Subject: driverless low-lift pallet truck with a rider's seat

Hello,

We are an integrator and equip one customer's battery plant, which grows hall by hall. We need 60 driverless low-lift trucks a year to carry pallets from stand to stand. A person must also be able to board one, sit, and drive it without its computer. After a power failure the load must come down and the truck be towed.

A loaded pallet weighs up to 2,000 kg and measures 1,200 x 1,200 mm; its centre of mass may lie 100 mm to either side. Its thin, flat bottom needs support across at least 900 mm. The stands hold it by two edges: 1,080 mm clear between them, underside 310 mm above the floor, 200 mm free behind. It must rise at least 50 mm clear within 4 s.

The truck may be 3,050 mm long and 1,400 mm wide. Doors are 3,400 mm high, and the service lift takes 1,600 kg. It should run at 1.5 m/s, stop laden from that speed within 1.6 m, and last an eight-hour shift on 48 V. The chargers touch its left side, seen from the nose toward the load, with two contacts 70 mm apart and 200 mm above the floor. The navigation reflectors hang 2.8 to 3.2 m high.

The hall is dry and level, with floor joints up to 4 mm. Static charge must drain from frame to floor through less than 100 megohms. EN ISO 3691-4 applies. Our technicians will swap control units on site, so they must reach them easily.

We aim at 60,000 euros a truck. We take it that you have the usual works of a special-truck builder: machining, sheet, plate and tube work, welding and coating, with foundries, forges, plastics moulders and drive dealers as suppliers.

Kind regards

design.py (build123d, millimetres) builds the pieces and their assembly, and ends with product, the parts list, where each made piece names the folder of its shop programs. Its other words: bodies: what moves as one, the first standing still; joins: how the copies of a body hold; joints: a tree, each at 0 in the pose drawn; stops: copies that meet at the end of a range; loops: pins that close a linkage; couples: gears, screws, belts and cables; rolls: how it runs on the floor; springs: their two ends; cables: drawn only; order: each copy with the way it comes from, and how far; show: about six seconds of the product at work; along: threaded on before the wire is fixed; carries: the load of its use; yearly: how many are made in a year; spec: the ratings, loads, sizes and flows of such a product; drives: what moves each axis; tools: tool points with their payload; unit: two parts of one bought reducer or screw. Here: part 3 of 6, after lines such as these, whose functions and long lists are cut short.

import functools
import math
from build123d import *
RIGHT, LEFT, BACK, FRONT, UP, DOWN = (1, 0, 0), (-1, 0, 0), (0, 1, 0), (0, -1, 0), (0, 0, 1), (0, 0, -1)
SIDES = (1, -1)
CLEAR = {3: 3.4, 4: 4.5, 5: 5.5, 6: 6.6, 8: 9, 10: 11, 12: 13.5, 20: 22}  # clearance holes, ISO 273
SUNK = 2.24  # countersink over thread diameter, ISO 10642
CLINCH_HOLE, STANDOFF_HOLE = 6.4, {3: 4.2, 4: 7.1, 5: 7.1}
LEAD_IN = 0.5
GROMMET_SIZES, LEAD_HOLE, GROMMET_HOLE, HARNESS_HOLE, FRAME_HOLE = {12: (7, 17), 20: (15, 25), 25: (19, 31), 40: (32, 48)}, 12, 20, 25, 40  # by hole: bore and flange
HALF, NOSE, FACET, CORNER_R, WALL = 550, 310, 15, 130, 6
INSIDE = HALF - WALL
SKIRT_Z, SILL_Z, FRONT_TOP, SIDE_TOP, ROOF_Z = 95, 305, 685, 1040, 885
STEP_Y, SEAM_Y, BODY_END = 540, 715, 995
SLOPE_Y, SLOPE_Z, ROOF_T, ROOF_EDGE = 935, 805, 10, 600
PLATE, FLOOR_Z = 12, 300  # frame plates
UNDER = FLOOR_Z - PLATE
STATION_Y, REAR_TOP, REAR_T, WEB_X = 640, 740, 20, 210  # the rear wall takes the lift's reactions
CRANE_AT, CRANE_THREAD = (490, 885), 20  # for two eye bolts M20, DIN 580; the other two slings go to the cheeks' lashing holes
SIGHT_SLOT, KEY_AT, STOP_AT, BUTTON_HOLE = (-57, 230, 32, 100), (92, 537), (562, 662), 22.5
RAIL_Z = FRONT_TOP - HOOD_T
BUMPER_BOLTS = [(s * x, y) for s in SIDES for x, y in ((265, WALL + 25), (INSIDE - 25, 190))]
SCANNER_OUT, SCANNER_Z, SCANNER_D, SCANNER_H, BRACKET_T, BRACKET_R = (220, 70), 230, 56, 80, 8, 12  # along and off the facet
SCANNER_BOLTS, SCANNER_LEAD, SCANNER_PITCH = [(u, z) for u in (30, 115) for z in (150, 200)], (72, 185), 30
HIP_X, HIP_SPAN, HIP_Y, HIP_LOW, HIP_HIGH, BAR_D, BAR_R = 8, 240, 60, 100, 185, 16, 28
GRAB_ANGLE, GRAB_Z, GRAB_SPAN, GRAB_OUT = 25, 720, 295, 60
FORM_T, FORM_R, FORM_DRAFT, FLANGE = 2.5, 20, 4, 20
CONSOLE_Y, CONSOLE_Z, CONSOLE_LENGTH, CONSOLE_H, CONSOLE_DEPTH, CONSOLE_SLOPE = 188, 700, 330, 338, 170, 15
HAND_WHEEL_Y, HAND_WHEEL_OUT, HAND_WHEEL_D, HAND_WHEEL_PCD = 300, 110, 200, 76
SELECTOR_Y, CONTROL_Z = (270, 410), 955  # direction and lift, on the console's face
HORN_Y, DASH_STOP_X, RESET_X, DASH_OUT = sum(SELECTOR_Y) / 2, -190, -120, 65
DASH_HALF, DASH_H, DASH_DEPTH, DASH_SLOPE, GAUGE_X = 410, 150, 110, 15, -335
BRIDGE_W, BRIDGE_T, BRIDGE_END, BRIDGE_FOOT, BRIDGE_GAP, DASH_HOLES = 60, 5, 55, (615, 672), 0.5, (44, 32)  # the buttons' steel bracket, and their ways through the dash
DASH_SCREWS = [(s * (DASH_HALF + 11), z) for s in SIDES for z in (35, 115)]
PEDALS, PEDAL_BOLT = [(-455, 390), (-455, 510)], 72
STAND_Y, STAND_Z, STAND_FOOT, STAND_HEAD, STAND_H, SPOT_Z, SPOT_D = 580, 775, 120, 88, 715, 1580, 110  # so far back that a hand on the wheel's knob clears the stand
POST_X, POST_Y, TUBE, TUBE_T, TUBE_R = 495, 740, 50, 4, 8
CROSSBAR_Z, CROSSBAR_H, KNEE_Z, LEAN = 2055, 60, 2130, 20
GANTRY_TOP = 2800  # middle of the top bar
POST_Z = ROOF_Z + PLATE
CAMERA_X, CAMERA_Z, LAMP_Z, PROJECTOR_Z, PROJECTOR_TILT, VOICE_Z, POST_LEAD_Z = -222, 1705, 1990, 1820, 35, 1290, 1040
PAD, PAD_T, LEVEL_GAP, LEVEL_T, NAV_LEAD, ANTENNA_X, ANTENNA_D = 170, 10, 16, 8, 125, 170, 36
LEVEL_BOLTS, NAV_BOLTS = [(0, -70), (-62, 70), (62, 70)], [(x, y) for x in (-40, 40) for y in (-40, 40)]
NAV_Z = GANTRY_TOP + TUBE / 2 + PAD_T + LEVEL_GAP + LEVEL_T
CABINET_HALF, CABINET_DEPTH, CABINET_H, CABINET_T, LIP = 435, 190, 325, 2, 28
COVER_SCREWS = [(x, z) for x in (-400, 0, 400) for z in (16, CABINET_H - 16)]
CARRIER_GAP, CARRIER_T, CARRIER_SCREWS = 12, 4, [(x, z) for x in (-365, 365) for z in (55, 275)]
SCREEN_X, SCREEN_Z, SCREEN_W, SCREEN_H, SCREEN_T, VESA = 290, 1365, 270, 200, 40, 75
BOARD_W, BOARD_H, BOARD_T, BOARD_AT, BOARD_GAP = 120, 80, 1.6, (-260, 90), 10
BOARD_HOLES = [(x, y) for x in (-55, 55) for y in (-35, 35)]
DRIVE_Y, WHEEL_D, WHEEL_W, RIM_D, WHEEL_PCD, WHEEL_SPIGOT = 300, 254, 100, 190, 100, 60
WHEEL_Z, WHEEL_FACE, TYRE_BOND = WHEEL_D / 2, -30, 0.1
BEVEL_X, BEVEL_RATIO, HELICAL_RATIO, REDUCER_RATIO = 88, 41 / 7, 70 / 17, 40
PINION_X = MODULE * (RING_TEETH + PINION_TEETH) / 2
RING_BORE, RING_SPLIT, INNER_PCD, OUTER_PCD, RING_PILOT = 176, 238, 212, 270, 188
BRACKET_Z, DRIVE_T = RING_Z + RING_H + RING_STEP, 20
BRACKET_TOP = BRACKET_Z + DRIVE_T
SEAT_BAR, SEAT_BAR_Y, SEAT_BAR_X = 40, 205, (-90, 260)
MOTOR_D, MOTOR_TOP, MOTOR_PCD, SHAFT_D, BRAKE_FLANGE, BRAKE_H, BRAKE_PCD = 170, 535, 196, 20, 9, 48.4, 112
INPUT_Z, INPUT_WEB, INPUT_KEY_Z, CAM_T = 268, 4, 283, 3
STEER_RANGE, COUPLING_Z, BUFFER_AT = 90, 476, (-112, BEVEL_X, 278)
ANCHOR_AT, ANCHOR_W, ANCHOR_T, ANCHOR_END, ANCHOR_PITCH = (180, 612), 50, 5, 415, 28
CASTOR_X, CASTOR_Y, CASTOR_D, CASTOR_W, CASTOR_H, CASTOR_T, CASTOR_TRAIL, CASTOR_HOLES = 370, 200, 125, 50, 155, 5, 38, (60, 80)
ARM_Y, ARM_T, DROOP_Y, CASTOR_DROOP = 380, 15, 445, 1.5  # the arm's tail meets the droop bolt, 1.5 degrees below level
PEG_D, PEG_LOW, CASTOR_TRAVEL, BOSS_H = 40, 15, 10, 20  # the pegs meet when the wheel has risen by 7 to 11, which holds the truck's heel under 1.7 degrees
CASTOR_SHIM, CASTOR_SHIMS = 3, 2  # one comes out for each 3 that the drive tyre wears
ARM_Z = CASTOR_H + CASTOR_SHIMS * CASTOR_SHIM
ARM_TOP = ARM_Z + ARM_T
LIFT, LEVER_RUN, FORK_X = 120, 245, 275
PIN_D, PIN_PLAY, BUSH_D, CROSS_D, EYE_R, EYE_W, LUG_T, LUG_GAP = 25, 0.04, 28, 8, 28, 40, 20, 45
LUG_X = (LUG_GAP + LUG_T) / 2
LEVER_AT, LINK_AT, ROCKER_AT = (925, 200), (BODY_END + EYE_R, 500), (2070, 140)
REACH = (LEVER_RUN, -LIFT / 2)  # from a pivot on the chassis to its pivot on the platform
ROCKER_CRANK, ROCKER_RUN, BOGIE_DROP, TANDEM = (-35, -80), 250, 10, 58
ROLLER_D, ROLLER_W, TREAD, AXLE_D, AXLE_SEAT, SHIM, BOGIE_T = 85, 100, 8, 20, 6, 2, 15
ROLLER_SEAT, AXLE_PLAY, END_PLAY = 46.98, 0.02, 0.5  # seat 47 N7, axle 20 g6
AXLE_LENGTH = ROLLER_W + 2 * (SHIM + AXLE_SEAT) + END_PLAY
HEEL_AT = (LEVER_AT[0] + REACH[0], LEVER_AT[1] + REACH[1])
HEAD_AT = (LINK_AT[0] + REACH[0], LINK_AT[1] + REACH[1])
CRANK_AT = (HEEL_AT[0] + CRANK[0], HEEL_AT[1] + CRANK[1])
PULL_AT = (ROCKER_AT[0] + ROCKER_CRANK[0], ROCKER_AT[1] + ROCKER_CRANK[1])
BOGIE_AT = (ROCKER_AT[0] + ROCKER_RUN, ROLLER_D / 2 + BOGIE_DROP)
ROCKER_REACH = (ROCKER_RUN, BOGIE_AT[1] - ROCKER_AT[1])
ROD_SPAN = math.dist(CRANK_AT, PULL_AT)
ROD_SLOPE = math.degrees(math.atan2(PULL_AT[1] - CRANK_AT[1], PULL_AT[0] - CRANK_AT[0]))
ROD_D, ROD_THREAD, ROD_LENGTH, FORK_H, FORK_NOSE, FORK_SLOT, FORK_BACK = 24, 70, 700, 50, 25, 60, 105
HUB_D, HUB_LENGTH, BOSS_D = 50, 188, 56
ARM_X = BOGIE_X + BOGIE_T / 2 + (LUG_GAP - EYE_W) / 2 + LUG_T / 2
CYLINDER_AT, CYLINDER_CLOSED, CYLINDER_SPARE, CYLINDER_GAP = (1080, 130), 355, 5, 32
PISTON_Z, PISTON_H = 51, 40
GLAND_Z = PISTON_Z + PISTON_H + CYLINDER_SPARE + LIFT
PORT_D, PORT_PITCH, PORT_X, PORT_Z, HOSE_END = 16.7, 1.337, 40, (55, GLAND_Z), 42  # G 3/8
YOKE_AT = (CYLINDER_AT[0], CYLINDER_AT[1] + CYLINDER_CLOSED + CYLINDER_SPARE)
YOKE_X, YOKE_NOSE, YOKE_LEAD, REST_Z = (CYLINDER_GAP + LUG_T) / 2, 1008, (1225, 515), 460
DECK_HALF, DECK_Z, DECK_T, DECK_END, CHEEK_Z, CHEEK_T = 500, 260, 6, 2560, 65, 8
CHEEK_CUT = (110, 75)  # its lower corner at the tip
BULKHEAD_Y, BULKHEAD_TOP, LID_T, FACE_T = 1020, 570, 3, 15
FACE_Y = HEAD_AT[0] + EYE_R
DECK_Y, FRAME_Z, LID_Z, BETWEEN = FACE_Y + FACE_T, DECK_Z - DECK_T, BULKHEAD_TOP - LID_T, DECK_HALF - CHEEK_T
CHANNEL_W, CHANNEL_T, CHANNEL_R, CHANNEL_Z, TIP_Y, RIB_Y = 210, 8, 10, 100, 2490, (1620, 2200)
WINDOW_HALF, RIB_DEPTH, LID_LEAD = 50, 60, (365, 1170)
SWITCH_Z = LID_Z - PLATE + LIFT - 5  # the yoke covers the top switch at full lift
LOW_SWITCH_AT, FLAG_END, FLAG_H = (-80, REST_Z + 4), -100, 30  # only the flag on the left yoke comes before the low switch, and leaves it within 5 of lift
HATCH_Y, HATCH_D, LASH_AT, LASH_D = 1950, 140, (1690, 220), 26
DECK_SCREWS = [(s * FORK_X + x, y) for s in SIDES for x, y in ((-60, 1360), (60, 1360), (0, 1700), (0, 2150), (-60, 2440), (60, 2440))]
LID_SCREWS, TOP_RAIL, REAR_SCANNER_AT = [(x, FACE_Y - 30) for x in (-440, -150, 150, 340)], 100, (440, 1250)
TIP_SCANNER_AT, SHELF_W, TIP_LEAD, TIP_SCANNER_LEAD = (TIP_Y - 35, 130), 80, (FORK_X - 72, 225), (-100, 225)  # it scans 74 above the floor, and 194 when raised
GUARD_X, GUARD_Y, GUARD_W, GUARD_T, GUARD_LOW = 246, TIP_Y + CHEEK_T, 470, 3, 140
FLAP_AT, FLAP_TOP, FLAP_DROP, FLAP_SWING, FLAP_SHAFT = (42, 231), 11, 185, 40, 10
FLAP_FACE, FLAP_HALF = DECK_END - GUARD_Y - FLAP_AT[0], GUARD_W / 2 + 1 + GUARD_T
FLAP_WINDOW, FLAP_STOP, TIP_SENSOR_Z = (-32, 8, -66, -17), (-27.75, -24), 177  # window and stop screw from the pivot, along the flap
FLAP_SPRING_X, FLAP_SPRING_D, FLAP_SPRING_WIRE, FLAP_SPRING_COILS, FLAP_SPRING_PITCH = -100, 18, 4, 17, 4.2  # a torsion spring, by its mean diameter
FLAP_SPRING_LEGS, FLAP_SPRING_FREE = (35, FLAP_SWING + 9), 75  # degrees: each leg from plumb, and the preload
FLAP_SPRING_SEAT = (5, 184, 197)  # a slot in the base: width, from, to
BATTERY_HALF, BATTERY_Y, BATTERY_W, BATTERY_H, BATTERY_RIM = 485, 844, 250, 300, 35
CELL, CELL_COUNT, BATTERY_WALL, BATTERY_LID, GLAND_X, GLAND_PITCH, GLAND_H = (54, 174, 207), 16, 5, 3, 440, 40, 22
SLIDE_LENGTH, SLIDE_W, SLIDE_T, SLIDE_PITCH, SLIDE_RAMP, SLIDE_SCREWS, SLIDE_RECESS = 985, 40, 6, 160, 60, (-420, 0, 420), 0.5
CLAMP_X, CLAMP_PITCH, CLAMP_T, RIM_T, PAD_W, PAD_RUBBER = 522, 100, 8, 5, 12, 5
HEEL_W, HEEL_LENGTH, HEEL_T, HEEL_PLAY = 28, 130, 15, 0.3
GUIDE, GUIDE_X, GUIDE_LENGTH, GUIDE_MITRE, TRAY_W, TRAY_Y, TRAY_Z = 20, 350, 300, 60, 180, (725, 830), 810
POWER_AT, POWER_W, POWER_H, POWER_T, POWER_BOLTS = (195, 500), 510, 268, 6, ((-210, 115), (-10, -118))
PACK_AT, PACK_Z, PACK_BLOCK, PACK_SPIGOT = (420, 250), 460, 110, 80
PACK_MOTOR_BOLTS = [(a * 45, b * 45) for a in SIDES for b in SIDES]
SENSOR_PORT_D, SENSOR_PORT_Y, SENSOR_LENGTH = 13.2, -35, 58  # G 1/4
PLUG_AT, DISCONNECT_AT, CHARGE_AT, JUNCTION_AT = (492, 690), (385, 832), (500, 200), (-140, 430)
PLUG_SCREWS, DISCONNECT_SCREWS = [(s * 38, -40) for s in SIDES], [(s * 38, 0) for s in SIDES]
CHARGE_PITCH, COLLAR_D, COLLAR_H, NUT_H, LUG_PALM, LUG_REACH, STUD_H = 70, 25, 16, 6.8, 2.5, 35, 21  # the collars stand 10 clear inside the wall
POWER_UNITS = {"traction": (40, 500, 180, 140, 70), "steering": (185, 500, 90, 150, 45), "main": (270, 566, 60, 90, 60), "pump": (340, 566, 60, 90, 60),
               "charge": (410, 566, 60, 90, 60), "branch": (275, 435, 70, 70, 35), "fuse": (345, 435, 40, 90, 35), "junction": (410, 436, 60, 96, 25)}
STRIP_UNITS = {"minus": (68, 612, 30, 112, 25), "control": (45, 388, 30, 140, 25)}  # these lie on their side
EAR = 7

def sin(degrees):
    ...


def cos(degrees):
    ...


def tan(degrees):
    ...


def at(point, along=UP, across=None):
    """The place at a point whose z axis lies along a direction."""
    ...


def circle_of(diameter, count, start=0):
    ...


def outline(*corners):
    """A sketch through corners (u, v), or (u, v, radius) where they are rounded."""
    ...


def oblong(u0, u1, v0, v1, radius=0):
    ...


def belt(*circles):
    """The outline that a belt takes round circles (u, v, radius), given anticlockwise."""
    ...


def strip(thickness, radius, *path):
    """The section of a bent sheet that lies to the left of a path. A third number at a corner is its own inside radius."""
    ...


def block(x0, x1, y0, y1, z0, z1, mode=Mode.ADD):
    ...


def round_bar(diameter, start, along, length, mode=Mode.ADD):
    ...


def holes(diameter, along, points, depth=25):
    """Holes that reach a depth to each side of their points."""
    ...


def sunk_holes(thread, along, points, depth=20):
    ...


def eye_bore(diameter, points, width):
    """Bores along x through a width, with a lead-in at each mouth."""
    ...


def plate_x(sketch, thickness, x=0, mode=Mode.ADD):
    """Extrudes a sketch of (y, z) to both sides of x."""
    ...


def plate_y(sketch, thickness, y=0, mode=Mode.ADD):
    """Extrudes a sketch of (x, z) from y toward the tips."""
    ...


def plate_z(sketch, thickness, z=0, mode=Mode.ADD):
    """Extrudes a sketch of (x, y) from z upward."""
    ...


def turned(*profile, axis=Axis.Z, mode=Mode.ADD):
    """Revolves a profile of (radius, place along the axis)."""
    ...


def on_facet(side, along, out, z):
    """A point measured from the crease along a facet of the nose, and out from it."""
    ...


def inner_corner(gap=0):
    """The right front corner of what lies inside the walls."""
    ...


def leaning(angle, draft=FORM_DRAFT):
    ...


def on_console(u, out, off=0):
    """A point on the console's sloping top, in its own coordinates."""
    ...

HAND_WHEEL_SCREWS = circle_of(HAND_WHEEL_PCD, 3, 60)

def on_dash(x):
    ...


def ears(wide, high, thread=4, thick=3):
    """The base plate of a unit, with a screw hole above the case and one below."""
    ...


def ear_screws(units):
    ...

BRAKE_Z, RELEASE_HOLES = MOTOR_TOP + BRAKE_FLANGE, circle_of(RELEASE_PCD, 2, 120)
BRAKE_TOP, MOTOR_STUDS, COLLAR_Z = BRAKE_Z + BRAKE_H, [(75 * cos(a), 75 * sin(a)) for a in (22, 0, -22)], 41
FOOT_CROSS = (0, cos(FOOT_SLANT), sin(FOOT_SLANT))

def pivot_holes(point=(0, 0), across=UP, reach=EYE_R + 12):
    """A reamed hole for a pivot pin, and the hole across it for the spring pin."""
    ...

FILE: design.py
def make_rod_fork():
    half = LUG_GAP / 2
    with BuildPart() as fork:
        block(-half - LUG_T, half + LUG_T, -FORK_NOSE, FORK_BACK, -FORK_H / 2, FORK_H / 2)
        plate_z(oblong(-half, half, -2 * FORK_NOSE, FORK_SLOT, 11), FORK_H, -FORK_H / 2, Mode.SUBTRACT)
        holes(PIN_D, RIGHT, [(0, 0, 0)], 50)
        holes(CROSS_D, UP, [(s * LUG_X, 0, 0) for s in SIDES], 30)
        holes(ROD_D, BACK, [(0, FORK_BACK, 0)], 50)
    return fork.part


def make_pull_rod():
    """M24 at both ends; half a turn of a fork sets the tip's height."""
    r, half, neck = ROD_D / 2, ROD_LENGTH / 2, ROD_LENGTH / 2 - ROD_THREAD
    end = [(r + 2, neck - 9), (r - 2, neck - 5), (r - 2, neck + 2), (r, neck + 4), (r, half - 2), (r - 2, half), (0, half)]
    with BuildPart() as rod:
        turned(*[(radius, -z) for radius, z in end[::-1]], *end)
    return rod.part


def make_rocker_hub():
    r, half = BUSH_D / 2, HUB_LENGTH / 2
    with BuildPart() as hub:
        turned((r + LEAD_IN, -half), (HUB_D / 2 - 1, -half), (HUB_D / 2, 1 - half), (HUB_D / 2, half - 1), (HUB_D / 2 - 1, half), (r + LEAD_IN, half), (r, half - LEAD_IN), (r, half - 24), (r - 1, half - 24), (r - 1, 24 - half), (r, 24 - half), (r, LEAD_IN - half))
    return hub.part


def make_rocker_arm():
    length = math.hypot(*ROCKER_REACH)
    with BuildPart() as arm:
        plate_x(belt((0, 0, 40), (length, 0, 26)), LUG_T)
        holes(HUB_D + 0.4, RIGHT, [(0, 0, 0)])
        pivot_holes((length, 0))
    return arm.part


def make_rocker_crank():
    with BuildPart() as crank:
        plate_x(belt((0, 0, 42), (*ROCKER_CRANK, EYE_R)), EYE_W)
        eye_bore(HUB_D + 0.4, [(0, 0)], EYE_W)
        eye_bore(BUSH_D, [ROCKER_CRANK], EYE_W)
    return crank.part


def make_rocker_boss():
    with BuildPart() as boss:
        round_bar(BOSS_D, (-LUG_T / 2, 0, 0), RIGHT, LUG_T)
        pivot_holes()
    return boss.part


def make_bogie_plate():
    """Its outer face is +x. The axles' ends sit in seats, and the screws only draw the plates against them."""
    with BuildPart() as plate:
        plate_x(belt((-TANDEM, -BOGIE_DROP, 19), (TANDEM, -BOGIE_DROP, 19), (0, 0, 26)), BOGIE_T)
        eye_bore(BUSH_D, [(0, 0)], BOGIE_T)
        holes(AXLE_D, RIGHT, [(-BOGIE_T / 2, s * TANDEM, -BOGIE_DROP) for s in SIDES], AXLE_SEAT)
        sunk_holes(10, RIGHT, [(BOGIE_T / 2, s * TANDEM, -BOGIE_DROP) for s in SIDES])
    return plate.part


def make_roller_core():
    """Seats for two bearings 6204."""
    r, half, seat = ROLLER_D / 2 - TREAD, ROLLER_W / 2, ROLLER_SEAT / 2
    with BuildPart() as core:
        turned((seat + LEAD_IN, -half), (r, -half), (r, half), (seat + LEAD_IN, half), (seat, half - LEAD_IN), (seat, half - 14), (20.5, half - 14), (20.5, 14 - half), (seat, 14 - half), (seat, LEAD_IN - half))
    return core.part


def make_roller_tread():
    r, half = ROLLER_D / 2, ROLLER_W / 2
    with BuildPart() as tread:
        turned((r - TREAD, -half), (r - 0.5, 1 - half, 3), (r, -2), (r, 2), (r - 0.5, half - 1, 3), (r - TREAD, half))  # crowned
    return tread.part


def make_roller_axle():
    r, half = (AXLE_D - AXLE_PLAY) / 2, AXLE_LENGTH / 2
    with BuildPart() as axle:
        turned((0, -half), (r - LEAD_IN, -half), (r, LEAD_IN - half), (r, half - LEAD_IN), (r - LEAD_IN, half), (0, half))
        holes(10, UP, [(0, 0, s * half) for s in SIDES], 22)
    return axle.part


def make_cylinder_barrel():
    """Along z from its pin, with its ports toward +x."""
    with BuildPart() as barrel:
        turned((0, 29), (28, 29), (30, 31), (30, 312), (28, 314), (15.05, 314), (15.05, GLAND_Z), (25, GLAND_Z), (25, PISTON_Z), (0, PISTON_Z))
        plate_x(belt((0, 0, 25), (0, 22, 20)), 30)
        for z in PORT_Z:
            round_bar(24.7, (26, 0, z), RIGHT, PORT_X - 26)
        holes(PORT_D, RIGHT, [(PORT_X, 0, z) for z in PORT_Z], 12)
        holes(6, RIGHT, [(PORT_X, 0, z) for z in PORT_Z], 20)
        holes(PIN_D + 0.2, RIGHT, [(0, 0, 0)])
    return barrel.part


def make_cylinder_rod():
    with BuildPart() as rod:
        turned((0, PISTON_Z), (24.95, PISTON_Z), (24.95, PISTON_Z + PISTON_H), (15, PISTON_Z + PISTON_H), (15, CYLINDER_CLOSED - 27), (0, CYLINDER_CLOSED - 27))
        plate_x(outline((-20, CYLINDER_CLOSED - 29), (20, CYLINDER_CLOSED - 29), (25, CYLINDER_CLOSED - 12), (25, CYLINDER_CLOSED + 25, 25), (-25, CYLINDER_CLOSED + 25, 25), (-25, CYLINDER_CLOSED - 12)), 30)
        holes(PIN_D + 0.2, RIGHT, [(0, 0, CYLINDER_CLOSED)])
    return rod.part


def port_stud(bore, *top):
    """A stud G 3/8 under a hexagon on z = 0, with a profile above it."""
    with BuildPart() as stud:
        plate_z(outline(*circle_of(22 / cos(30), 6)), 10)
        turned((0, -11), (PORT_D / 2 - 1, -11), (PORT_D / 2, -10), (PORT_D / 2, 10), *top)
        Hole(bore / 2, 60)
    return stud.part


def make_hose_end():
    return port_stud(6, (10, 10), (10, HOSE_END, 2), (0, HOSE_END))


def make_breather():
    return port_stud(2, (9, 10), (9, 15, 3), (0, 15))


def make_pressure_sensor():
    with BuildPart() as sensor:
        plate_z(outline(*circle_of(19 / cos(30), 6)), 10)
        turned((0, -11), (SENSOR_PORT_D / 2 - 1, -11), (SENSOR_PORT_D / 2, -10), (SENSOR_PORT_D / 2, 10), (9.4, 10), (9.4, SENSOR_LENGTH - 13, 1), (6, SENSOR_LENGTH - 13), (6, SENSOR_LENGTH), (0, SENSOR_LENGTH))
    return sensor.part


def make_lift_switch():
    with BuildPart() as switch:
        plate_z(oblong(-26, 26, -15, 15, 3), 3)
        plate_z(oblong(-14, 14, -15, 15, 2), 6, 3)
        for side in SIDES:  # slots set it by 6 either way
            plate_z(oblong(side * 20 - 2.25, side * 20 + 2.25, -8.25, 8.25, 2.25), 3, mode=Mode.SUBTRACT)
    return switch.part


# Platform: a welded frame under a screwed deck. Its pieces keep the truck's heights.

FACE_LEADS = [*[(s * TIP_LEAD[0], TIP_LEAD[1]) for s in SIDES], TIP_SCANNER_LEAD]


def make_face_plate():
    with BuildPart() as plate:
        plate_y(oblong(-BETWEEN, BETWEEN, CHEEK_Z, LID_Z), FACE_T)
        for x in (FORK_X, -FORK_X):  # windows for the rods' forks
            plate_y(oblong(x - WINDOW_HALF, x + WINDOW_HALF, 165, 244, 12), FACE_T, mode=Mode.SUBTRACT)
        holes(GROMMET_HOLE, BACK, [(x, 0, z) for x, z in FACE_LEADS])
        holes(4, BACK, [(JUNCTION_AT[0], 0, JUNCTION_AT[1] + s * (POWER_UNITS["junction"][3] / 2 + EAR)) for s in SIDES], 10)
    return plate.part


def make_face_rib():  # carries the heel lugs' moment past the window
    with BuildPart() as rib:
        plate_x(outline((0, CHEEK_Z), (0, LID_Z - PLATE), (-RIB_DEPTH, LID_Z - PLATE), (-RIB_DEPTH, CHEEK_Z, 15)), FACE_T)
        holes(PIN_D + 3, RIGHT, [(0, HEAD_AT[0] - FACE_Y, HEAD_AT[1])])  # the link's pin goes through here
    return rib.part


def make_cheek():
    with BuildPart() as cheek:
        plate_x(outline((BULKHEAD_Y - DECK_Y, CHEEK_Z, 10), (DECK_END - DECK_Y - CHEEK_CUT[0], CHEEK_Z, 30), (DECK_END - DECK_Y, CHEEK_Z + CHEEK_CUT[1], 30), (DECK_END - DECK_Y, FRAME_Z), (0, FRAME_Z), (0, LID_Z), (BULKHEAD_Y - DECK_Y, LID_Z)), CHEEK_T)
        holes(LASH_D, RIGHT, [(0, LASH_AT[0] - DECK_Y, LASH_AT[1])])
    return cheek.part


def make_top_rail():
    with BuildPart() as rail:
        plate_z(oblong(-BETWEEN, BETWEEN, -TOP_RAIL, 0), PLATE)
        holes(6, UP, [(x, y - FACE_Y, 0) for x, y in LID_SCREWS])
        plate_z(oblong(REAR_SCANNER_AT[0] - 25, REAR_SCANNER_AT[0] + 25, REAR_SCANNER_AT[1] - FACE_Y - 12, REAR_SCANNER_AT[1] - FACE_Y + 12, 12), PLATE, mode=Mode.SUBTRACT)
    return rail.part


def make_bulkhead_lid():
    x, y = REAR_SCANNER_AT[0], REAR_SCANNER_AT[1] - DECK_Y
    with BuildPart() as lid:
        plate_z(oblong(-DECK_HALF, DECK_HALF, BULKHEAD_Y - DECK_Y, 0, 3), LID_T)
        holes(CLEAR[6], UP, [(u, v - DECK_Y, 0) for u, v in LID_SCREWS])
        holes(CLEAR[5], UP, [(x + s * SCANNER_PITCH / 2, y, 0) for s in SIDES])
        holes(GROMMET_HOLE, UP, [(LID_LEAD[0], LID_LEAD[1] - DECK_Y, 0)])
    return lid.part


def make_rear_scanner():
    with BuildPart() as scanner:
        plate_z(oblong(-42, 42, -42, 42, 16), 50)
        turned((0, 50), (40, 50), (35, 100, 18), (0, 104))
        round_bar(12, (-42, 0, 30), LEFT, 10)
        holes(5, UP, [(s * SCANNER_PITCH / 2, 0, 0) for s in SIDES], 10)
    return scanner.part


def make_fork_channel():
    half = CHANNEL_W / 2
    with BuildPart() as channel:
        plate_y(strip(CHANNEL_T, CHANNEL_R, (half, CHANNEL_Z), (half, FRAME_Z), (-half, FRAME_Z), (-half, CHANNEL_Z)), TIP_Y - DECK_Y)
        holes(HATCH_D, UP, [(0, HATCH_Y - DECK_Y, FRAME_Z)], 10)  # for a spanner on the rod's lock nut
        holes(6, UP, [(x - FORK_X, y - DECK_Y, FRAME_Z) for x, y in DECK_SCREWS if x > 0], 10)
        holes(PIN_D, RIGHT, [(0, ROCKER_AT[0] - DECK_Y, ROCKER_AT[1])], CHANNEL_W)
    return channel.part


def rib(wide):
    with BuildPart() as plate:
        plate_y(oblong(-wide / 2, wide / 2, CHANNEL_Z + 10, FRAME_Z), CHEEK_T)
    return plate.part


def make_middle_rib():
    with BuildPart() as plate:
        add(rib(2 * FORK_X - CHANNEL_W))
        holes(GROMMET_HOLE, BACK, [(TIP_SCANNER_LEAD[0], 0, TIP_SCANNER_LEAD[1])])
    return plate.part


def make_outer_rib():
    return rib(BETWEEN - FORK_X - CHANNEL_W / 2)


GUARD_SCREWS = [(s * 175, z) for s in SIDES for z in (160, 225)]


def make_tip_plate():
    with BuildPart() as plate:
        plate_y(oblong(-BETWEEN, BETWEEN, CHANNEL_Z, FRAME_Z), CHEEK_T)
        holes(CLEAR[5], BACK, [(s * GUARD_X + x, 0, z) for s in SIDES for x, z in GUARD_SCREWS])
        holes(36, BACK, [(s * GUARD_X, 0, TIP_SENSOR_Z) for s in SIDES])
    return plate.part


def make_scanner_shelf():  # behind the tip plate; the scanner hangs under it and looks out below the flaps
    reach = TIP_Y - TIP_SCANNER_AT[0]
    with BuildPart() as shelf:
        plate_z(outline((-SHELF_W / 2, -reach, 10), (SHELF_W / 2, -reach, 10), (SHELF_W / 2, reach), (-SHELF_W / 2, reach)), BRACKET_T)
        holes(CLEAR[5], UP, [(0, s * SCANNER_PITCH / 2, 0) for s in SIDES])
    return shelf.part


def make_deck():
    with BuildPart() as deck:
        plate_z(oblong(-DECK_HALF, DECK_HALF, 2, DECK_END - DECK_Y, 3), DECK_T)
        holes(HATCH_D, UP, [(s * FORK_X, HATCH_Y - DECK_Y, 0) for s in SIDES])
        sunk_holes(6, UP, [(x, y - DECK_Y, DECK_T) for x, y in DECK_SCREWS])
    return deck.part


# Tip guards, with y = 0 on the tip plate

STOP_SCREW_AT = (FLAP_AT[0] + FLAP_STOP[0] * cos(FLAP_SWING) - FLAP_STOP[1] * sin(FLAP_SWING), FLAP_AT[1] + FLAP_STOP[0] * sin(FLAP_SWING) + FLAP_STOP[1] * cos(FLAP_SWING))


def make_guard_base():
    (y, z), half, rim = FLAP_AT, GUARD_W / 2, 13
    with BuildPart() as base:
        plate_z(strip(GUARD_T, 3, (-half, y + rim), (-half, 0), (half, 0), (half, y + rim)), z + rim - GUARD_LOW, GUARD_LOW)
        plate_x(outline((0, GUARD_LOW), (y + rim, GUARD_LOW, 8), (y + rim, z + rim, rim), (0, z + rim)), 2 * GUARD_W, mode=Mode.INTERSECT)
        holes(FLAP_SHAFT + 0.3, RIGHT, [(0, y, z)], GUARD_W)
        holes(CLINCH_HOLE, RIGHT, [(0, *STOP_SCREW_AT)], GUARD_W)
        holes(12, RIGHT, [(half, y, TIP_SENSOR_Z)], 4)
        holes(CLINCH_HOLE, BACK, [(x, 0, high) for x, high in GUARD_SCREWS], 4)
        holes(GROMMET_HOLE, BACK, [(0, 0, TIP_SENSOR_Z)], 4)
        x, (wide, low, high) = FLAP_SPRING_X + spring_leg(-1)[0].X, FLAP_SPRING_SEAT
        plate_y(oblong(x - wide / 2, x + wide / 2, low, high, wide / 2), GUARD_T, mode=Mode.SUBTRACT)  # seats the spring's leg, so that it cannot walk along the shaft
    return base.part


def make_guard_flap():
    """Hangs plumb from its pivot, as it does pressed in, with its ears against the tip plate. At rest the bar behind each window lies on a stop screw, and one covers the sensor."""
    back = -FLAP_AT[0]
    with BuildPart() as flap:
        plate_z(strip(GUARD_T, 3, (FLAP_HALF, back), (FLAP_HALF, FLAP_FACE), (-FLAP_HALF, FLAP_FACE), (-FLAP_HALF, back)), FLAP_TOP + FLAP_DROP, -FLAP_DROP)
        plate_x(outline((FLAP_FACE, FLAP_TOP), (-10, FLAP_TOP, 8), (back, -10, 8), (back, -95, 8), (6, -FLAP_DROP, 3), (FLAP_FACE, -FLAP_DROP)), 2 * GUARD_W, mode=Mode.INTERSECT)
        plate_x(oblong(*FLAP_WINDOW, 5), 2 * GUARD_W, mode=Mode.SUBTRACT)
        holes(FLAP_SHAFT + 0.3, RIGHT, [(0, 0, 0)], GUARD_W)
    return flap.part

def make_guard_shaft():
    r, groove, half = FLAP_SHAFT / 2, FLAP_HALF + 0.5, FLAP_HALF + 5
    end = [(r, groove), (4, groove), (4, groove + 1.05), (r, groove + 1.05), (r, half - LEAD_IN), (r - LEAD_IN, half), (0, half)]
    with BuildPart() as shaft:
        turned(*[(radius, -z) for radius, z in end[::-1]], *end)
    return shaft.part


def spring_leg(side):
    """The leg through the base to the tip plate (-1), or to the flap (1): where it leaves the coil, its way, and its length to the face that it presses on."""
    r, angle = FLAP_SPRING_D / 2, FLAP_SPRING_LEGS[side > 0]
    gap, slant = (FLAP_FACE - GUARD_T, angle - FLAP_SWING) if side > 0 else (FLAP_AT[0], angle)
    half = FLAP_SPRING_PITCH * (FLAP_SPRING_COILS + (180 - sum(FLAP_SPRING_LEGS)) / 360) / 2
    return Vector(-side * half, side * r * cos(angle), r * sin(angle)), Vector(0, side * sin(angle), -cos(angle)), (gap - (r + FLAP_SPRING_WIRE / 2) * cos(slant)) / sin(slant)


def make_guard_spring():
    """About the shaft, with its coils as a plain ring; pressing the flap winds it tighter."""
    length = 2 * spring_leg(-1)[0].X + FLAP_SPRING_WIRE + 0.2
    with BuildPart() as spring:
        round_bar(FLAP_SPRING_D + FLAP_SPRING_WIRE + 0.1, (-length / 2, 0, 0), RIGHT, length)
        holes(FLAP_SPRING_D - FLAP_SPRING_WIRE - 0.1, RIGHT, [(0, 0, 0)], length)
        for side in SIDES:
            round_bar(FLAP_SPRING_WIRE, *spring_leg(side))
    return spring.part


def make_cable_clip():
    with BuildPart() as clip:
        plate_y(outline((-14, 0), (-14, -3), (-7, -3), (-7, -27, 5), (7, -27, 5), (7, -3), (14, -3), (14, 0)), 14, -7)
        holes(8, BACK, [(0, 0, -21)])
    return clip.part


# Battery, power pack and power panel

GLANDS = [(GLAND_X, k * GLAND_PITCH) for k in (1, 0, -1)]  # plus, signal, minus


def make_battery_tray():
    half = BATTERY_W / 2
    with BuildPart() as tray:
        plate_z(oblong(-BATTERY_HALF, BATTERY_HALF, -half, half, 6), BATTERY_H)
        block(-BATTERY_HALF - BATTERY_RIM, BATTERY_HALF + BATTERY_RIM, 10 - half, half - 10, 0, RIM_T)  # rim for the clamps
        for s in SIDES:  # notches for the clamps' heels, which keep it from sliding
            block(s * (CLAMP_X - HEEL_W / 2 - HEEL_PLAY), s * (BATTERY_HALF + BATTERY_RIM), -HEEL_LENGTH / 2 - HEEL_PLAY, HEEL_LENGTH / 2 + HEEL_PLAY, 0, RIM_T, Mode.SUBTRACT)
        plate_y(oblong(-BATTERY_HALF - 48, BATTERY_HALF + 48, 150, 210, 25), 8, -4)  # an eye at each end, to pull and to lift it
        holes(28, BACK, [(s * (BATTERY_HALF + 22), 0, 180) for s in SIDES], 5)
        block(BATTERY_WALL - BATTERY_HALF, BATTERY_HALF - BATTERY_WALL, BATTERY_WALL - half, half - BATTERY_WALL, BATTERY_WALL, BATTERY_H, Mode.SUBTRACT)
    return tray.part


def make_battery_cells():
    """One row of cells between two end plates, and the box of the management system."""
    (thick, wide, high), x, y = CELL, BATTERY_HALF - BATTERY_WALL, BATTERY_W / 2 - BATTERY_WALL
    first, top = 10 - x, BATTERY_WALL + high
    last = first + CELL_COUNT * thick
    with BuildPart() as cells:
        block(first, last, -wide / 2, wide / 2, BATTERY_WALL, top)
        for start in (-x, last):
            block(start, start + 10, -y, y, BATTERY_WALL, top)
        with Locations(*[(first + (k + 1) * thick, (-1) ** k * 60, top + 3) for k in range(CELL_COUNT - 1)]):
            Box(thick + 20, 20, 6)  # links
        block(last + 10, x, -100, 100, BATTERY_WALL, top + 40)
    return cells.part


def make_battery_lid():
    with BuildPart() as lid:
        plate_z(oblong(-BATTERY_HALF, BATTERY_HALF, -BATTERY_W / 2, BATTERY_W / 2, 6), BATTERY_LID, BATTERY_H)
        for gland in GLANDS:
            round_bar(24 if gland[1] else 16, (*gland, BATTERY_H), UP, GLAND_H)
    return lid.part


def make_slide_strip():
    """Under the battery, with a ramp at each end; the screws' heads lie below its face."""
    half, ramp = SLIDE_LENGTH / 2, SLIDE_T / 2 * tan(SLIDE_RAMP)
    with BuildPart() as slide:
        plate_y(outline((-half - ramp, 0), (half + ramp, 0), (half - ramp, SLIDE_T), (ramp - half, SLIDE_T)), SLIDE_W, -SLIDE_W / 2)
        with Locations(*[(x, 0, SLIDE_T) for x in SLIDE_SCREWS]):
            CounterSinkHole(CLEAR[6] / 2, SUNK * 3 + SLIDE_RECESS, SLIDE_T, 90)
    return slide.part


def make_battery_clamp():
    with BuildPart() as clamp:
        plate_z(oblong(BATTERY_HALF + 3 - CLAMP_X, 19, -70, 70, 5), CLAMP_T)
        holes(CLEAR[8], UP, [(0, s * CLAMP_PITCH / 2, 0) for s in SIDES])
    return clamp.part


def make_clamp_pad():
    """Under the clamp, which squeezes it by a fifth on the tray's rim."""
    with BuildPart() as pad:
        plate_z(oblong(BATTERY_HALF + 3 - CLAMP_X, BATTERY_HALF + 3 + PAD_W - CLAMP_X, -HEEL_LENGTH / 2, HEEL_LENGTH / 2, 2), PAD_RUBBER, -PAD_RUBBER)
    return pad.part


def make_battery_guide():
    half, lead_in = GUIDE_LENGTH / 2, GUIDE / 2 * tan(GUIDE_MITRE)
    with BuildPart() as guide:
        plate_z(outline((-half - lead_in, -GUIDE / 2), (half + lead_in, -GUIDE / 2), (half - lead_in, GUIDE / 2), (lead_in - half, GUIDE / 2)), GUIDE)
    return guide.part


def make_cable_tray():
    """Hangs under a cable way of the roof, and keeps the leads off the battery."""
    half, high = TRAY_W / 2, ROOF_Z - ROOF_T - TRAY_Z
    with BuildPart() as tray:
        plate_y(strip(3, 3, (-half, high), (-half, 0), (half, 0), (half, high)), TRAY_Y[1] - TRAY_Y[0])
    return tray.part


def make_clamp_heel():
    with BuildPart() as heel:
        plate_z(oblong(-HEEL_W / 2, HEEL_W / 2, -HEEL_LENGTH / 2, HEEL_LENGTH / 2, 3), HEEL_T)
        holes(CLEAR[8], UP, [(0, s * CLAMP_PITCH / 2, 0) for s in SIDES])
    return heel.part


def make_battery_plug():
    """The socket is screwed to the wall; the battery's half pulls out upward, by a handle that reaches into the bay above the battery."""
    with BuildPart() as plug:
        block(-46, 46, -55, -25, 0, 4)
        block(-28, 28, -75, 0, 4, 50)
        block(-26, 26, 0, 70, 22, 48)
        plate_x(oblong(2, 68, 30, 105, 12), 14)
        plate_x(oblong(12, 58, 60, 93, 6), 14, mode=Mode.SUBTRACT)
        holes(CLEAR[5], UP, [(*screw, 0) for screw in PLUG_SCREWS], 5)
    return plug.part


def make_disconnect_switch():
    """Its flange lies on z = 0, behind the wall; its studs point down."""
    with BuildPart() as switch:
        plate_z(oblong(-46, 46, -14, 14, 8), 14)
        plate_z(oblong(-31, 31, -30, 30, 6), 48)
        turned((0, 0), (9, 0), (9, -20), (20, -20, 2), (20, -38, 9), (0, -38))
        for side in SIDES:
            round_bar(8, (side * 20, -30, 30), FRONT, 14)
        holes(5, UP, [(*screw, 0) for screw in DISCONNECT_SCREWS], 12)
    return switch.part


def make_charge_block():
    """Its collars carry the studs through the wall."""
    with BuildPart() as pad:
        plate_z(oblong(-75, 75, -55, 55, 8), 14)
        holes(CLEAR[6], UP, [(0, s * 45, 0) for s in SIDES])
        for x in (s * CHARGE_PITCH / 2 for s in SIDES):
            plate_z(oblong(x - 24, x + 24, -35, 35, 5), 2, 12, Mode.SUBTRACT)
            round_bar(COLLAR_D, (x, 0, 0), DOWN, COLLAR_H)
            holes(8.4, UP, [(x, 0, 0)])
    return pad.part


def make_charge_contact():
    with BuildPart() as contact:
        plate_z(oblong(-24, 24, -35, 35, 5), 6)
        round_bar(8, (0, 0, 0), DOWN, 48)  # terminal stud
    return contact.part


def make_cable_lug():
    """Its palm lies on z = 0, and its barrel points along y."""
    with BuildPart() as lug:
        plate_z(oblong(-8, 8, -10, 16, 3), LUG_PALM)
        round_bar(10, (0, 14, 4.9), BACK, LUG_REACH - 14)
        Hole(4.2)
    return lug.part


def make_pack_bracket():
    y = -PACK_BLOCK / 2
    with BuildPart() as bracket:
        plate_x(strip(WALL, 8, (-125, 0), (y - 10, 0), (y - 10, PACK_Z - FLOOR_Z + 35)), 110)
        holes(CLEAR[8], UP, [(s * 35, -100, 0) for s in SIDES], 8)
        holes(CLEAR[10], BACK, [(s * 30, y - 10, PACK_Z - FLOOR_Z) for s in SIDES], 8)
    return bracket.part


def make_power_pack():
    """The block with gear pump, relief, check and lowering valves, and the tank under it."""
    half = PACK_BLOCK / 2
    with BuildPart() as pack:
        plate_z(oblong(-half, half, -half - 10, half, 6), 55, -27.5)
        round_bar(16, (-half, 10, 0), LEFT, 12)
        block(-half - 52, -half - 12, -10, 30, -18, 18)  # solenoid
        round_bar(16, (-half - 52, 10, 0), LEFT, 12)  # this knob opens the lowering valve by hand
        holes(SENSOR_PORT_D, RIGHT, [(-half, SENSOR_PORT_Y, 0)], 13)
        round_bar(22, (-25, half, 0), BACK, 22)  # pressure port
        holes(PORT_D, BACK, [(-25, half + 22, 0)], 12)
        round_bar(20, (25, half, 0), BACK, 28)  # relief valve
        turned((0, -150), (58, -150, 12), (58, -40), (52, -27.5), (0, -27.5))
        round_bar(26, (30, 30, -62), (1, 1, 0), 54)
        round_bar(32, (68, 68, -78), UP, 60)  # filler and breather
        holes(10, BACK, [(s * 30, -half - 10, 0) for s in SIDES], 20)
        holes(PACK_SPIGOT, UP, [(0, 0, 27.5)], 6)
        holes(6, UP, [(*bolt, 27.5) for bolt in PACK_MOTOR_BOLTS], 14)
    return pack.part


def make_pack_motor():
    with BuildPart() as motor:
        turned((0, 21.5), (PACK_SPIGOT / 2, 21.5), (PACK_SPIGOT / 2, 27.5), (52, 27.5), (52, 40), (57, 40), (57, 150), (55, 150), (55, 180, 8), (20, 186), (0, 186))
        plate_z(oblong(-54, 54, -54, 54, 8), 10, 27.5)
        holes(CLEAR[6], UP, [(*bolt, 27.5) for bolt in PACK_MOTOR_BOLTS], 11)
        for x in (-18, 18):
            round_bar(8, (x, 48, 162), BACK, 22)
    return motor.part


STRIP_SCREWS = [(x + s * (long / 2 + EAR), z) for x, z, _, long, _ in STRIP_UNITS.values() for s in SIDES]
ANCHOR_SCREWS = [(ANCHOR_AT[0] + s * ANCHOR_PITCH / 2, ANCHOR_AT[1]) for s in SIDES]


def make_power_panel():
    x, y = POWER_W / 2, POWER_H / 2
    with BuildPart() as panel:
        plate_z(outline((-x, -y, 8), (x, -y, 8), (x, y, 8), (30 - x, y, 8), (-x, y - 40, 8)), POWER_T)  # one corner clears the hood's slope
        holes(CLEAR[6], UP, [(*bolt, 0) for bolt in POWER_BOLTS])
        holes(5, UP, [(x - POWER_AT[0], z - POWER_AT[1], 0) for x, z in ear_screws(POWER_UNITS) + STRIP_SCREWS + ANCHOR_SCREWS])
    return panel.part


STUDS = {"traction": [(x, 45) for x in (-68, -34, 0, 34, 68)], "steering": [(x, y) for y in (55, 20) for x in (-25, 25)], "main": [(0, 28), (0, -28)], "branch": [(x, y) for x in (-22, 0, 22) for y in (22, -22)], "fuse": [(0, 30), (0, -30)],
         "minus": [(0, 28 * (k - 1.5)) for k in range(4)], "control": []}
CONTROL_WAYS = [11 * (k - 5.5) for k in range(12)]


def make_power_unit(name):
    """A controller, contactor, fuse holder, bus bar or terminal strip. Each stud has room for two lugs and their nut."""
    _, _, wide, high, deep = (POWER_UNITS | STRIP_UNITS)[name]
    with BuildPart() as unit:
        ears(wide, high, 5, 5)
        plate_z(oblong(-wide / 2, wide / 2, -high / 2, high / 2, 6), deep - 5, 5)
        for stud in STUDS[name]:
            turned((0, deep), (7, deep), (7, deep + 5), (4, deep + 5), (4, deep + STUD_H), (0, deep + STUD_H), axis=Axis((*stud, 0), UP))
        if name == "control":
            holes(7, UP, [(0, y, deep) for y in CONTROL_WAYS], 3)
        if wide > 80:
            block(-30, 30, -high / 2 + 10, -high / 2 + 32, deep, deep + 14)  # signal socket
    return unit.part


JUNCTION_PORTS = [(x, y) for y in (33, 11, -11, -33) for x in (-15, 15)]


def make_junction_box(thread):
    _, _, wide, high, deep = POWER_UNITS["junction"]
    with BuildPart() as box:
        ears(wide, high, thread, 5)
        plate_z(oblong(-wide / 2, wide / 2, -high / 2, high / 2, 6), deep - 5, 5)
        with Locations(*[(*port, deep + 7) for port in JUNCTION_PORTS]):
            Cylinder(7, 14)  # M12 plugs
    return box.part


# Where the pieces stand. Lists of copies run from the right side to the left.

DRIVE, SERVO, CABINET = Pos(0, DRIVE_Y, 0), Pos(PINION_X, DRIVE_Y, 0), Pos(0, SEAM_Y, ROOF_Z)
TURN = {1: Rot(0, 0, 0), -1: Rot(0, 0, 180)}
CONSOLE, DASH = at((-INSIDE, CONSOLE_Y, CONSOLE_Z), RIGHT, BACK), at((0, SEAM_Y, ROOF_Z), FRONT, RIGHT)
HAND_WHEEL = CONSOLE * at(on_console(HAND_WHEEL_Y - CONSOLE_Y, HAND_WHEEL_OUT), leaning(90, CONSOLE_SLOPE), RIGHT)
GAUGE = DASH * at(on_dash(GAUGE_X), leaning(90, DASH_SLOPE), RIGHT)
DASH_STOP, RESET = (GAUGE * Pos(x - GAUGE_X, 0, -FORM_T - BRIDGE_GAP) for x in (DASH_STOP_X, RESET_X))
DIRECTION_SWITCH, LIFT_SWITCH, HORN = (CONSOLE * Pos(y - CONSOLE_Y, CONTROL_Z - CONSOLE_Z, CONSOLE_DEPTH) for y in (*SELECTOR_Y, HORN_Y))
STAND = Pos(-HALF - WALL - BAR_D / 2, STAND_Y, STAND_Z)
STAND_TOP = STAND * Pos(BAR_D / 2 + 4, 0, STAND_H)
SPOT = STAND_TOP * Pos(-28, 0, 22)
CORNER_MIDDLE = (inner_corner()[1][0] - (CORNER_R - WALL), inner_corner()[1][1] + (CORNER_R - WALL) * tan((90 - FACET) / 2))
GRAB = at((-CORNER_MIDDLE[0] - (CORNER_R - WALL - 0.3) * sin(GRAB_ANGLE), CORNER_MIDDLE[1] - (CORNER_R - WALL - 0.3) * cos(GRAB_ANGLE), GRAB_Z), (sin(GRAB_ANGLE), cos(GRAB_ANGLE), 0), UP)
CARRIER_Y = SEAM_Y + CARRIER_GAP + CARRIER_T
SCREEN_Y = SEAM_Y + SCREEN_T + 5
SCREEN, CAMERA = at((SCREEN_X, SCREEN_Y, SCREEN_Z), FRONT, RIGHT), at((CAMERA_X, POST_Y + TUBE / 2, CAMERA_Z + 70), BACK, LEFT)
VOICE, KEY = at((TUBE / 2 - POST_X, POST_Y, VOICE_Z), RIGHT, BACK), at((KEY_AT[0], 0, KEY_AT[1]), FRONT, RIGHT)
PLUG, CHARGE = at((PLUG_AT[0], STATION_Y + WALL, PLUG_AT[1]), BACK, LEFT), at((-HALF, *CHARGE_AT), LEFT, FRONT)
DISCONNECT = at((DISCONNECT_AT[0], STATION_Y + WALL, DISCONNECT_AT[1]), BACK, LEFT)
JUNCTION, TOP_SWITCH = at((JUNCTION_AT[0], FACE_Y, JUNCTION_AT[1]), FRONT, RIGHT), at((YOKE_X, BODY_END, SWITCH_Z), BACK, LEFT)
LOW_SWITCH, TIP_SCANNER = at((LOW_SWITCH_AT[0], BODY_END, LOW_SWITCH_AT[1]), BACK, LEFT), at((0, *TIP_SCANNER_AT), DOWN, FRONT)
PACK, BATTERY, ANTENNA = Pos(*PACK_AT, PACK_Z), Pos(0, BATTERY_Y, FLOOR_Z + SLIDE_T), at((ANTENNA_X, POST_Y, GANTRY_TOP - TUBE / 2), DOWN, BACK)
PACK_PORT, LIFT_PORT, ROD_PORT = PACK * at((-25, PACK_BLOCK / 2 + 22, 0), BACK), *[at((PORT_X, CYLINDER_AT[0], CYLINDER_AT[1] + z), RIGHT) for z in PORT_Z]
SENSOR_PORT = PACK * at((-PACK_BLOCK / 2, SENSOR_PORT_Y, 0), LEFT)
DROOP_Z = LEVER_AT[1] + (ARM_TOP - LEVER_AT[1]) / cos(CASTOR_DROOP) + (DROOP_Y + 9 - ARM_Y) * tan(CASTOR_DROOP) + 7.5  # under the droop bolt's head
WHEEL = at((WHEEL_FACE, DRIVE_Y, WHEEL_Z), RIGHT, BACK)
ROD_WAY = (0, cos(ROD_SLOPE), sin(ROD_SLOPE))
ARM_SLOPE = math.degrees(math.atan2(ROCKER_REACH[1], ROCKER_REACH[0]))
ROLLERS = [(s * FORK_X, BOGIE_AT[0] + k * TANDEM, ROLLER_D / 2) for s in SIDES for k in (-1, 1)]
GUARDS = [Pos(s * GUARD_X, GUARD_Y, 0) for s in SIDES]
POSTS = [Pos(s * POST_X, POST_Y, 0) * TURN[s] for s in SIDES]


def on_carrier(x, z, out=0):
    return at((x, CARRIER_Y + out, ROOF_Z + z), BACK, LEFT)


def on_panel(x, z, out=0):
    return at((x, STATION_Y - POWER_T - out, z), FRONT, RIGHT)


def both_ends(x, y, z, half):
    """Two places that face outward along x."""
    return [at((x + k * half, y, z), (k, 0, 0), BACK) for k in SIDES]


def over(place, points, z=0, along=UP):
    return [place * at((x, y, z), along) for x, y in points]


def ear_points(high):
    return [(0, s * (high / 2 + EAR)) for s in SIDES]


# Pivots: pin, middle, the way of its spring pin, and the pin's length. Each spring pin sits in the outer lug.
LINK_PIN = LUG_GAP + 2 * LUG_T
ROD_UP, ARM_UP = (0, -sin(ROD_SLOPE), cos(ROD_SLOPE)), (0, -sin(ARM_SLOPE), cos(ARM_SLOPE))
PIVOTS = {"castor": ("Link pin", CASTOR_X, (ARM_Y, LEVER_AT[1]), BACK, LINK_PIN), "lever": ("Link pin", FORK_X, LEVER_AT, FRONT, LINK_PIN), "link": ("Link pin", FORK_X, LINK_AT, UP, LINK_PIN),
          "heel": ("Link pin", FORK_X, HEEL_AT, DOWN, LINK_PIN), "head": ("Link pin", FORK_X, HEAD_AT, DOWN, LINK_PIN), "crank": ("Link pin", FORK_X, CRANK_AT, ROD_UP, LINK_PIN),
          "pull": ("Link pin", FORK_X, PULL_AT, tuple(-v for v in ROD_UP), LINK_PIN), "rocker": ("Rocker pin", FORK_X, ROCKER_AT, DOWN, CHANNEL_W + 2 * LUG_T),
          "bogie": ("Bogie pin", FORK_X, BOGIE_AT, ARM_UP, 2 * ARM_X + LUG_T), "foot": ("Cylinder pin", 0, CYLINDER_AT, FOOT_CROSS, CYLINDER_GAP + 2 * LUG_T), "yoke": ("Cylinder pin", 0, YOKE_AT, UP, CYLINDER_GAP + 2 * LUG_T)}
PINS = [(name, s) for name, pivot in PIVOTS.items() for s in (SIDES if pivot[1] else (1,))]


def pin_place(name, side):
    _, x, point, across, _ = PIVOTS[name]
    return at((side * x, *point), (side, 0, 0), Vector(across).cross(Vector(side, 0, 0)))


PLACES = {
    "Web": [Pos(s * WEB_X, 0, 0) for s in SIDES],
    "Sill": [Pos(s * (INSIDE - PLATE / 2), STATION_Y + PLATE, 0) for s in SIDES],
    "Panel rail": [Pos(s * (INSIDE - PLATE / 2), SEAM_Y, ROOF_Z - ROOF_T) for s in SIDES],
    "Hood rail": [at((145, WALL, RAIL_Z), DOWN, LEFT), at((145, STATION_Y, RAIL_Z), DOWN, RIGHT), at((INSIDE, 340, RAIL_Z), DOWN, FRONT)],
    "Stop guard": both_ends(0, *STOP_AT, HALF),
    "Drive seat": [Pos(0, DRIVE_Y + s * SEAT_BAR_Y, FLOOR_Z) for s in SIDES],
    "Steering stop": [Pos(PLATE / 2 - WEB_X, DRIVE_Y + s * BUFFER_AT[1], BUFFER_AT[2]) for s in SIDES],
    "Steering buffer": [at((BUFFER_AT[0], DRIVE_Y + s * BUFFER_AT[1], BUFFER_AT[2]), RIGHT) for s in SIDES],
    "Bumper tab": [Pos(x, y, SKIRT_Z) * Rot(0, 0, math.copysign(90, x) if y > 100 else 0) for x, y in BUMPER_BOLTS],
    "Hanger lug": [Pos(s * (x + k * LUG_X), y, LEVER_AT[1]) for x, y in ((CASTOR_X, ARM_Y), (FORK_X, LEVER_AT[0])) for s in SIDES for k in SIDES],
    "Link lug": [Pos(s * (FORK_X + k * LUG_X), *point) * TURN[way] for point, way in ((LINK_AT, 1), (HEAD_AT, -1)) for s in SIDES for k in SIDES],
    "Cylinder lug": [Pos(s * YOKE_X, *CYLINDER_AT) for s in SIDES],
    "Crane boss": [Pos(s * CRANE_AT[0], CRANE_AT[1], ROOF_Z - ROOF_T - BOSS_H) for s in SIDES],
    "Spring guide": [at((s * CASTOR_X, CASTOR_Y, UNDER), DOWN) for s in SIDES],
    "Safety scanner": [at(on_facet(s, *SCANNER_OUT, SCANNER_Z), DOWN, (-s * cos(FACET), -sin(FACET), 0)) for s in SIDES],
    "Emergency stop button": [*both_ends(0, *STOP_AT, HALF), DASH_STOP],
    "Emergency stop nut": [*both_ends(0, *STOP_AT, INSIDE - 6), DASH_STOP * Pos(0, 0, -BRIDGE_T - 6)],
    "Push button": [HORN, RESET],
    "Control nut": [*[place * Pos(0, 0, -FORM_T - 6) for place in (DIRECTION_SWITCH, LIFT_SWITCH, HORN)], RESET * Pos(0, 0, -BRIDGE_T - 6)],
    "Hand wheel sleeve": over(HAND_WHEEL, HAND_WHEEL_SCREWS, -FORM_T),
    "Pedal": [Pos(*pedal, FLOOR_Z) for pedal in PEDALS],
    "Post": [place * Pos(0, 0, POST_Z) for place in POSTS],
    "Strut": [place * Pos(0, 0, KNEE_Z) * Rot(0, -LEAN, 0) for place in POSTS],
    "Post foot": [Pos(POST_X, POST_Y, ROOF_Z), Pos(-POST_X, POST_Y, POST_Z) * Rot(0, 180, 0)],
    "Post gusset": [Pos(s * (POST_X + (TUBE + CHEEK_T) / 2), POST_Y, POST_Z) for s in SIDES],
    "Signal lamp": [place * at((TUBE / 2, 0, LAMP_Z), RIGHT, BACK) for place in POSTS],
    "Projector bracket": [place * Pos(TUBE / 2, 0, PROJECTOR_Z) for place in POSTS],
    "Line projector": [place * Pos(TUBE / 2 + 55, 0, PROJECTOR_Z) * Rot(0, -PROJECTOR_TILT, 0) for place in POSTS],
    "Levelling nut": [Pos(x, POST_Y + y, z) for z in (NAV_Z - LEVEL_T - 6.8, NAV_Z) for x, y in LEVEL_BOLTS],
    "Cabinet end": [CABINET * Pos(s * (CABINET_HALF - CABINET_T / 2), 0, 0) for s in SIDES],
    "Clinch nut": [*[CABINET * at((x, CABINET_DEPTH - CABINET_T, z), FRONT) for x, z in COVER_SCREWS], *[CABINET * at((x, CABINET_T, z), BACK) for x, z in DASH_SCREWS]],
    "Carrier standoff": [CABINET * at((x, 0, z), BACK) for x, z in CARRIER_SCREWS],
    "Board standoff": over(on_carrier(*BOARD_AT), BOARD_HOLES, -CARRIER_T),
    "Wheel bearing cup": [at((x, DRIVE_Y, WHEEL_Z), way) for x, way in ((22, LEFT), (120, RIGHT))],
    "Bevel bearing cup": [at((BEVEL_X, DRIVE_Y, z), way) for z, way in ((230, DOWN), (243, UP))],
    "Motor bearing outer ring": [DRIVE * Pos(0, 0, z) for z in (310, 510)],
    "Motor key": [DRIVE * Pos(SHAFT_D / 2 - 0.5, 0, z) for z in (INPUT_KEY_Z, BRAKE_Z + 11)],
    "Set screw": [DRIVE * at((-10, 0, BRAKE_TOP + COLLAR_Z), LEFT), SERVO * at((-13.5, 0, COUPLING_Z), LEFT)],
    "Steering switch": [DRIVE * Pos(0, s * OUTER_PCD / 2, BRACKET_Z) for s in SIDES],
    "Switch nut": [DRIVE * Pos(0, s * OUTER_PCD / 2, BRACKET_TOP) for s in SIDES],
    "Castor plate": [Pos(s * CASTOR_X, CASTOR_Y, CASTOR_H) for s in SIDES],
    "Castor shim": [Pos(s * CASTOR_X, CASTOR_Y, CASTOR_H + k * CASTOR_SHIM) for s in SIDES for k in range(CASTOR_SHIMS)],
    "Castor arm": [Pos(s * CASTOR_X, CASTOR_Y, ARM_Z) for s in SIDES],
    "Castor wheel": [Pos(s * CASTOR_X, CASTOR_Y - CASTOR_TRAIL, CASTOR_D / 2) for s in SIDES],
    "Castor eye": [Pos(s * CASTOR_X, ARM_Y, LEVER_AT[1]) for s in SIDES],
    "Castor spring": [Pos(s * CASTOR_X, CASTOR_Y, ARM_TOP) for s in SIDES],
    "Droop boss": [Pos(s * CASTOR_X, DROOP_Y, UNDER - BOSS_H) for s in SIDES],
    "Droop nut": [at((s * CASTOR_X, DROOP_Y, UNDER - BOSS_H), DOWN) for s in SIDES],
    "Lever": [Pos(s * FORK_X, *LEVER_AT) for s in SIDES],
    "Upper link": [Pos(s * FORK_X, *LINK_AT) * Rot(math.degrees(math.atan2(REACH[1], REACH[0])), 0, 0) for s in SIDES],
    "Rod fork": [Pos(s * FORK_X, *point) * Rot(ROD_SLOPE + turn, 0, 0) for s in SIDES for point, turn in ((CRANK_AT, 0), (PULL_AT, 180))],
    "Pull rod": [Pos(s * FORK_X, *CRANK_AT) * Rot(ROD_SLOPE, 0, 0) * at((0, ROD_SPAN / 2, 0), BACK) for s in SIDES],
    "Rocker hub": [at((s * FORK_X, *ROCKER_AT), RIGHT) for s in SIDES],
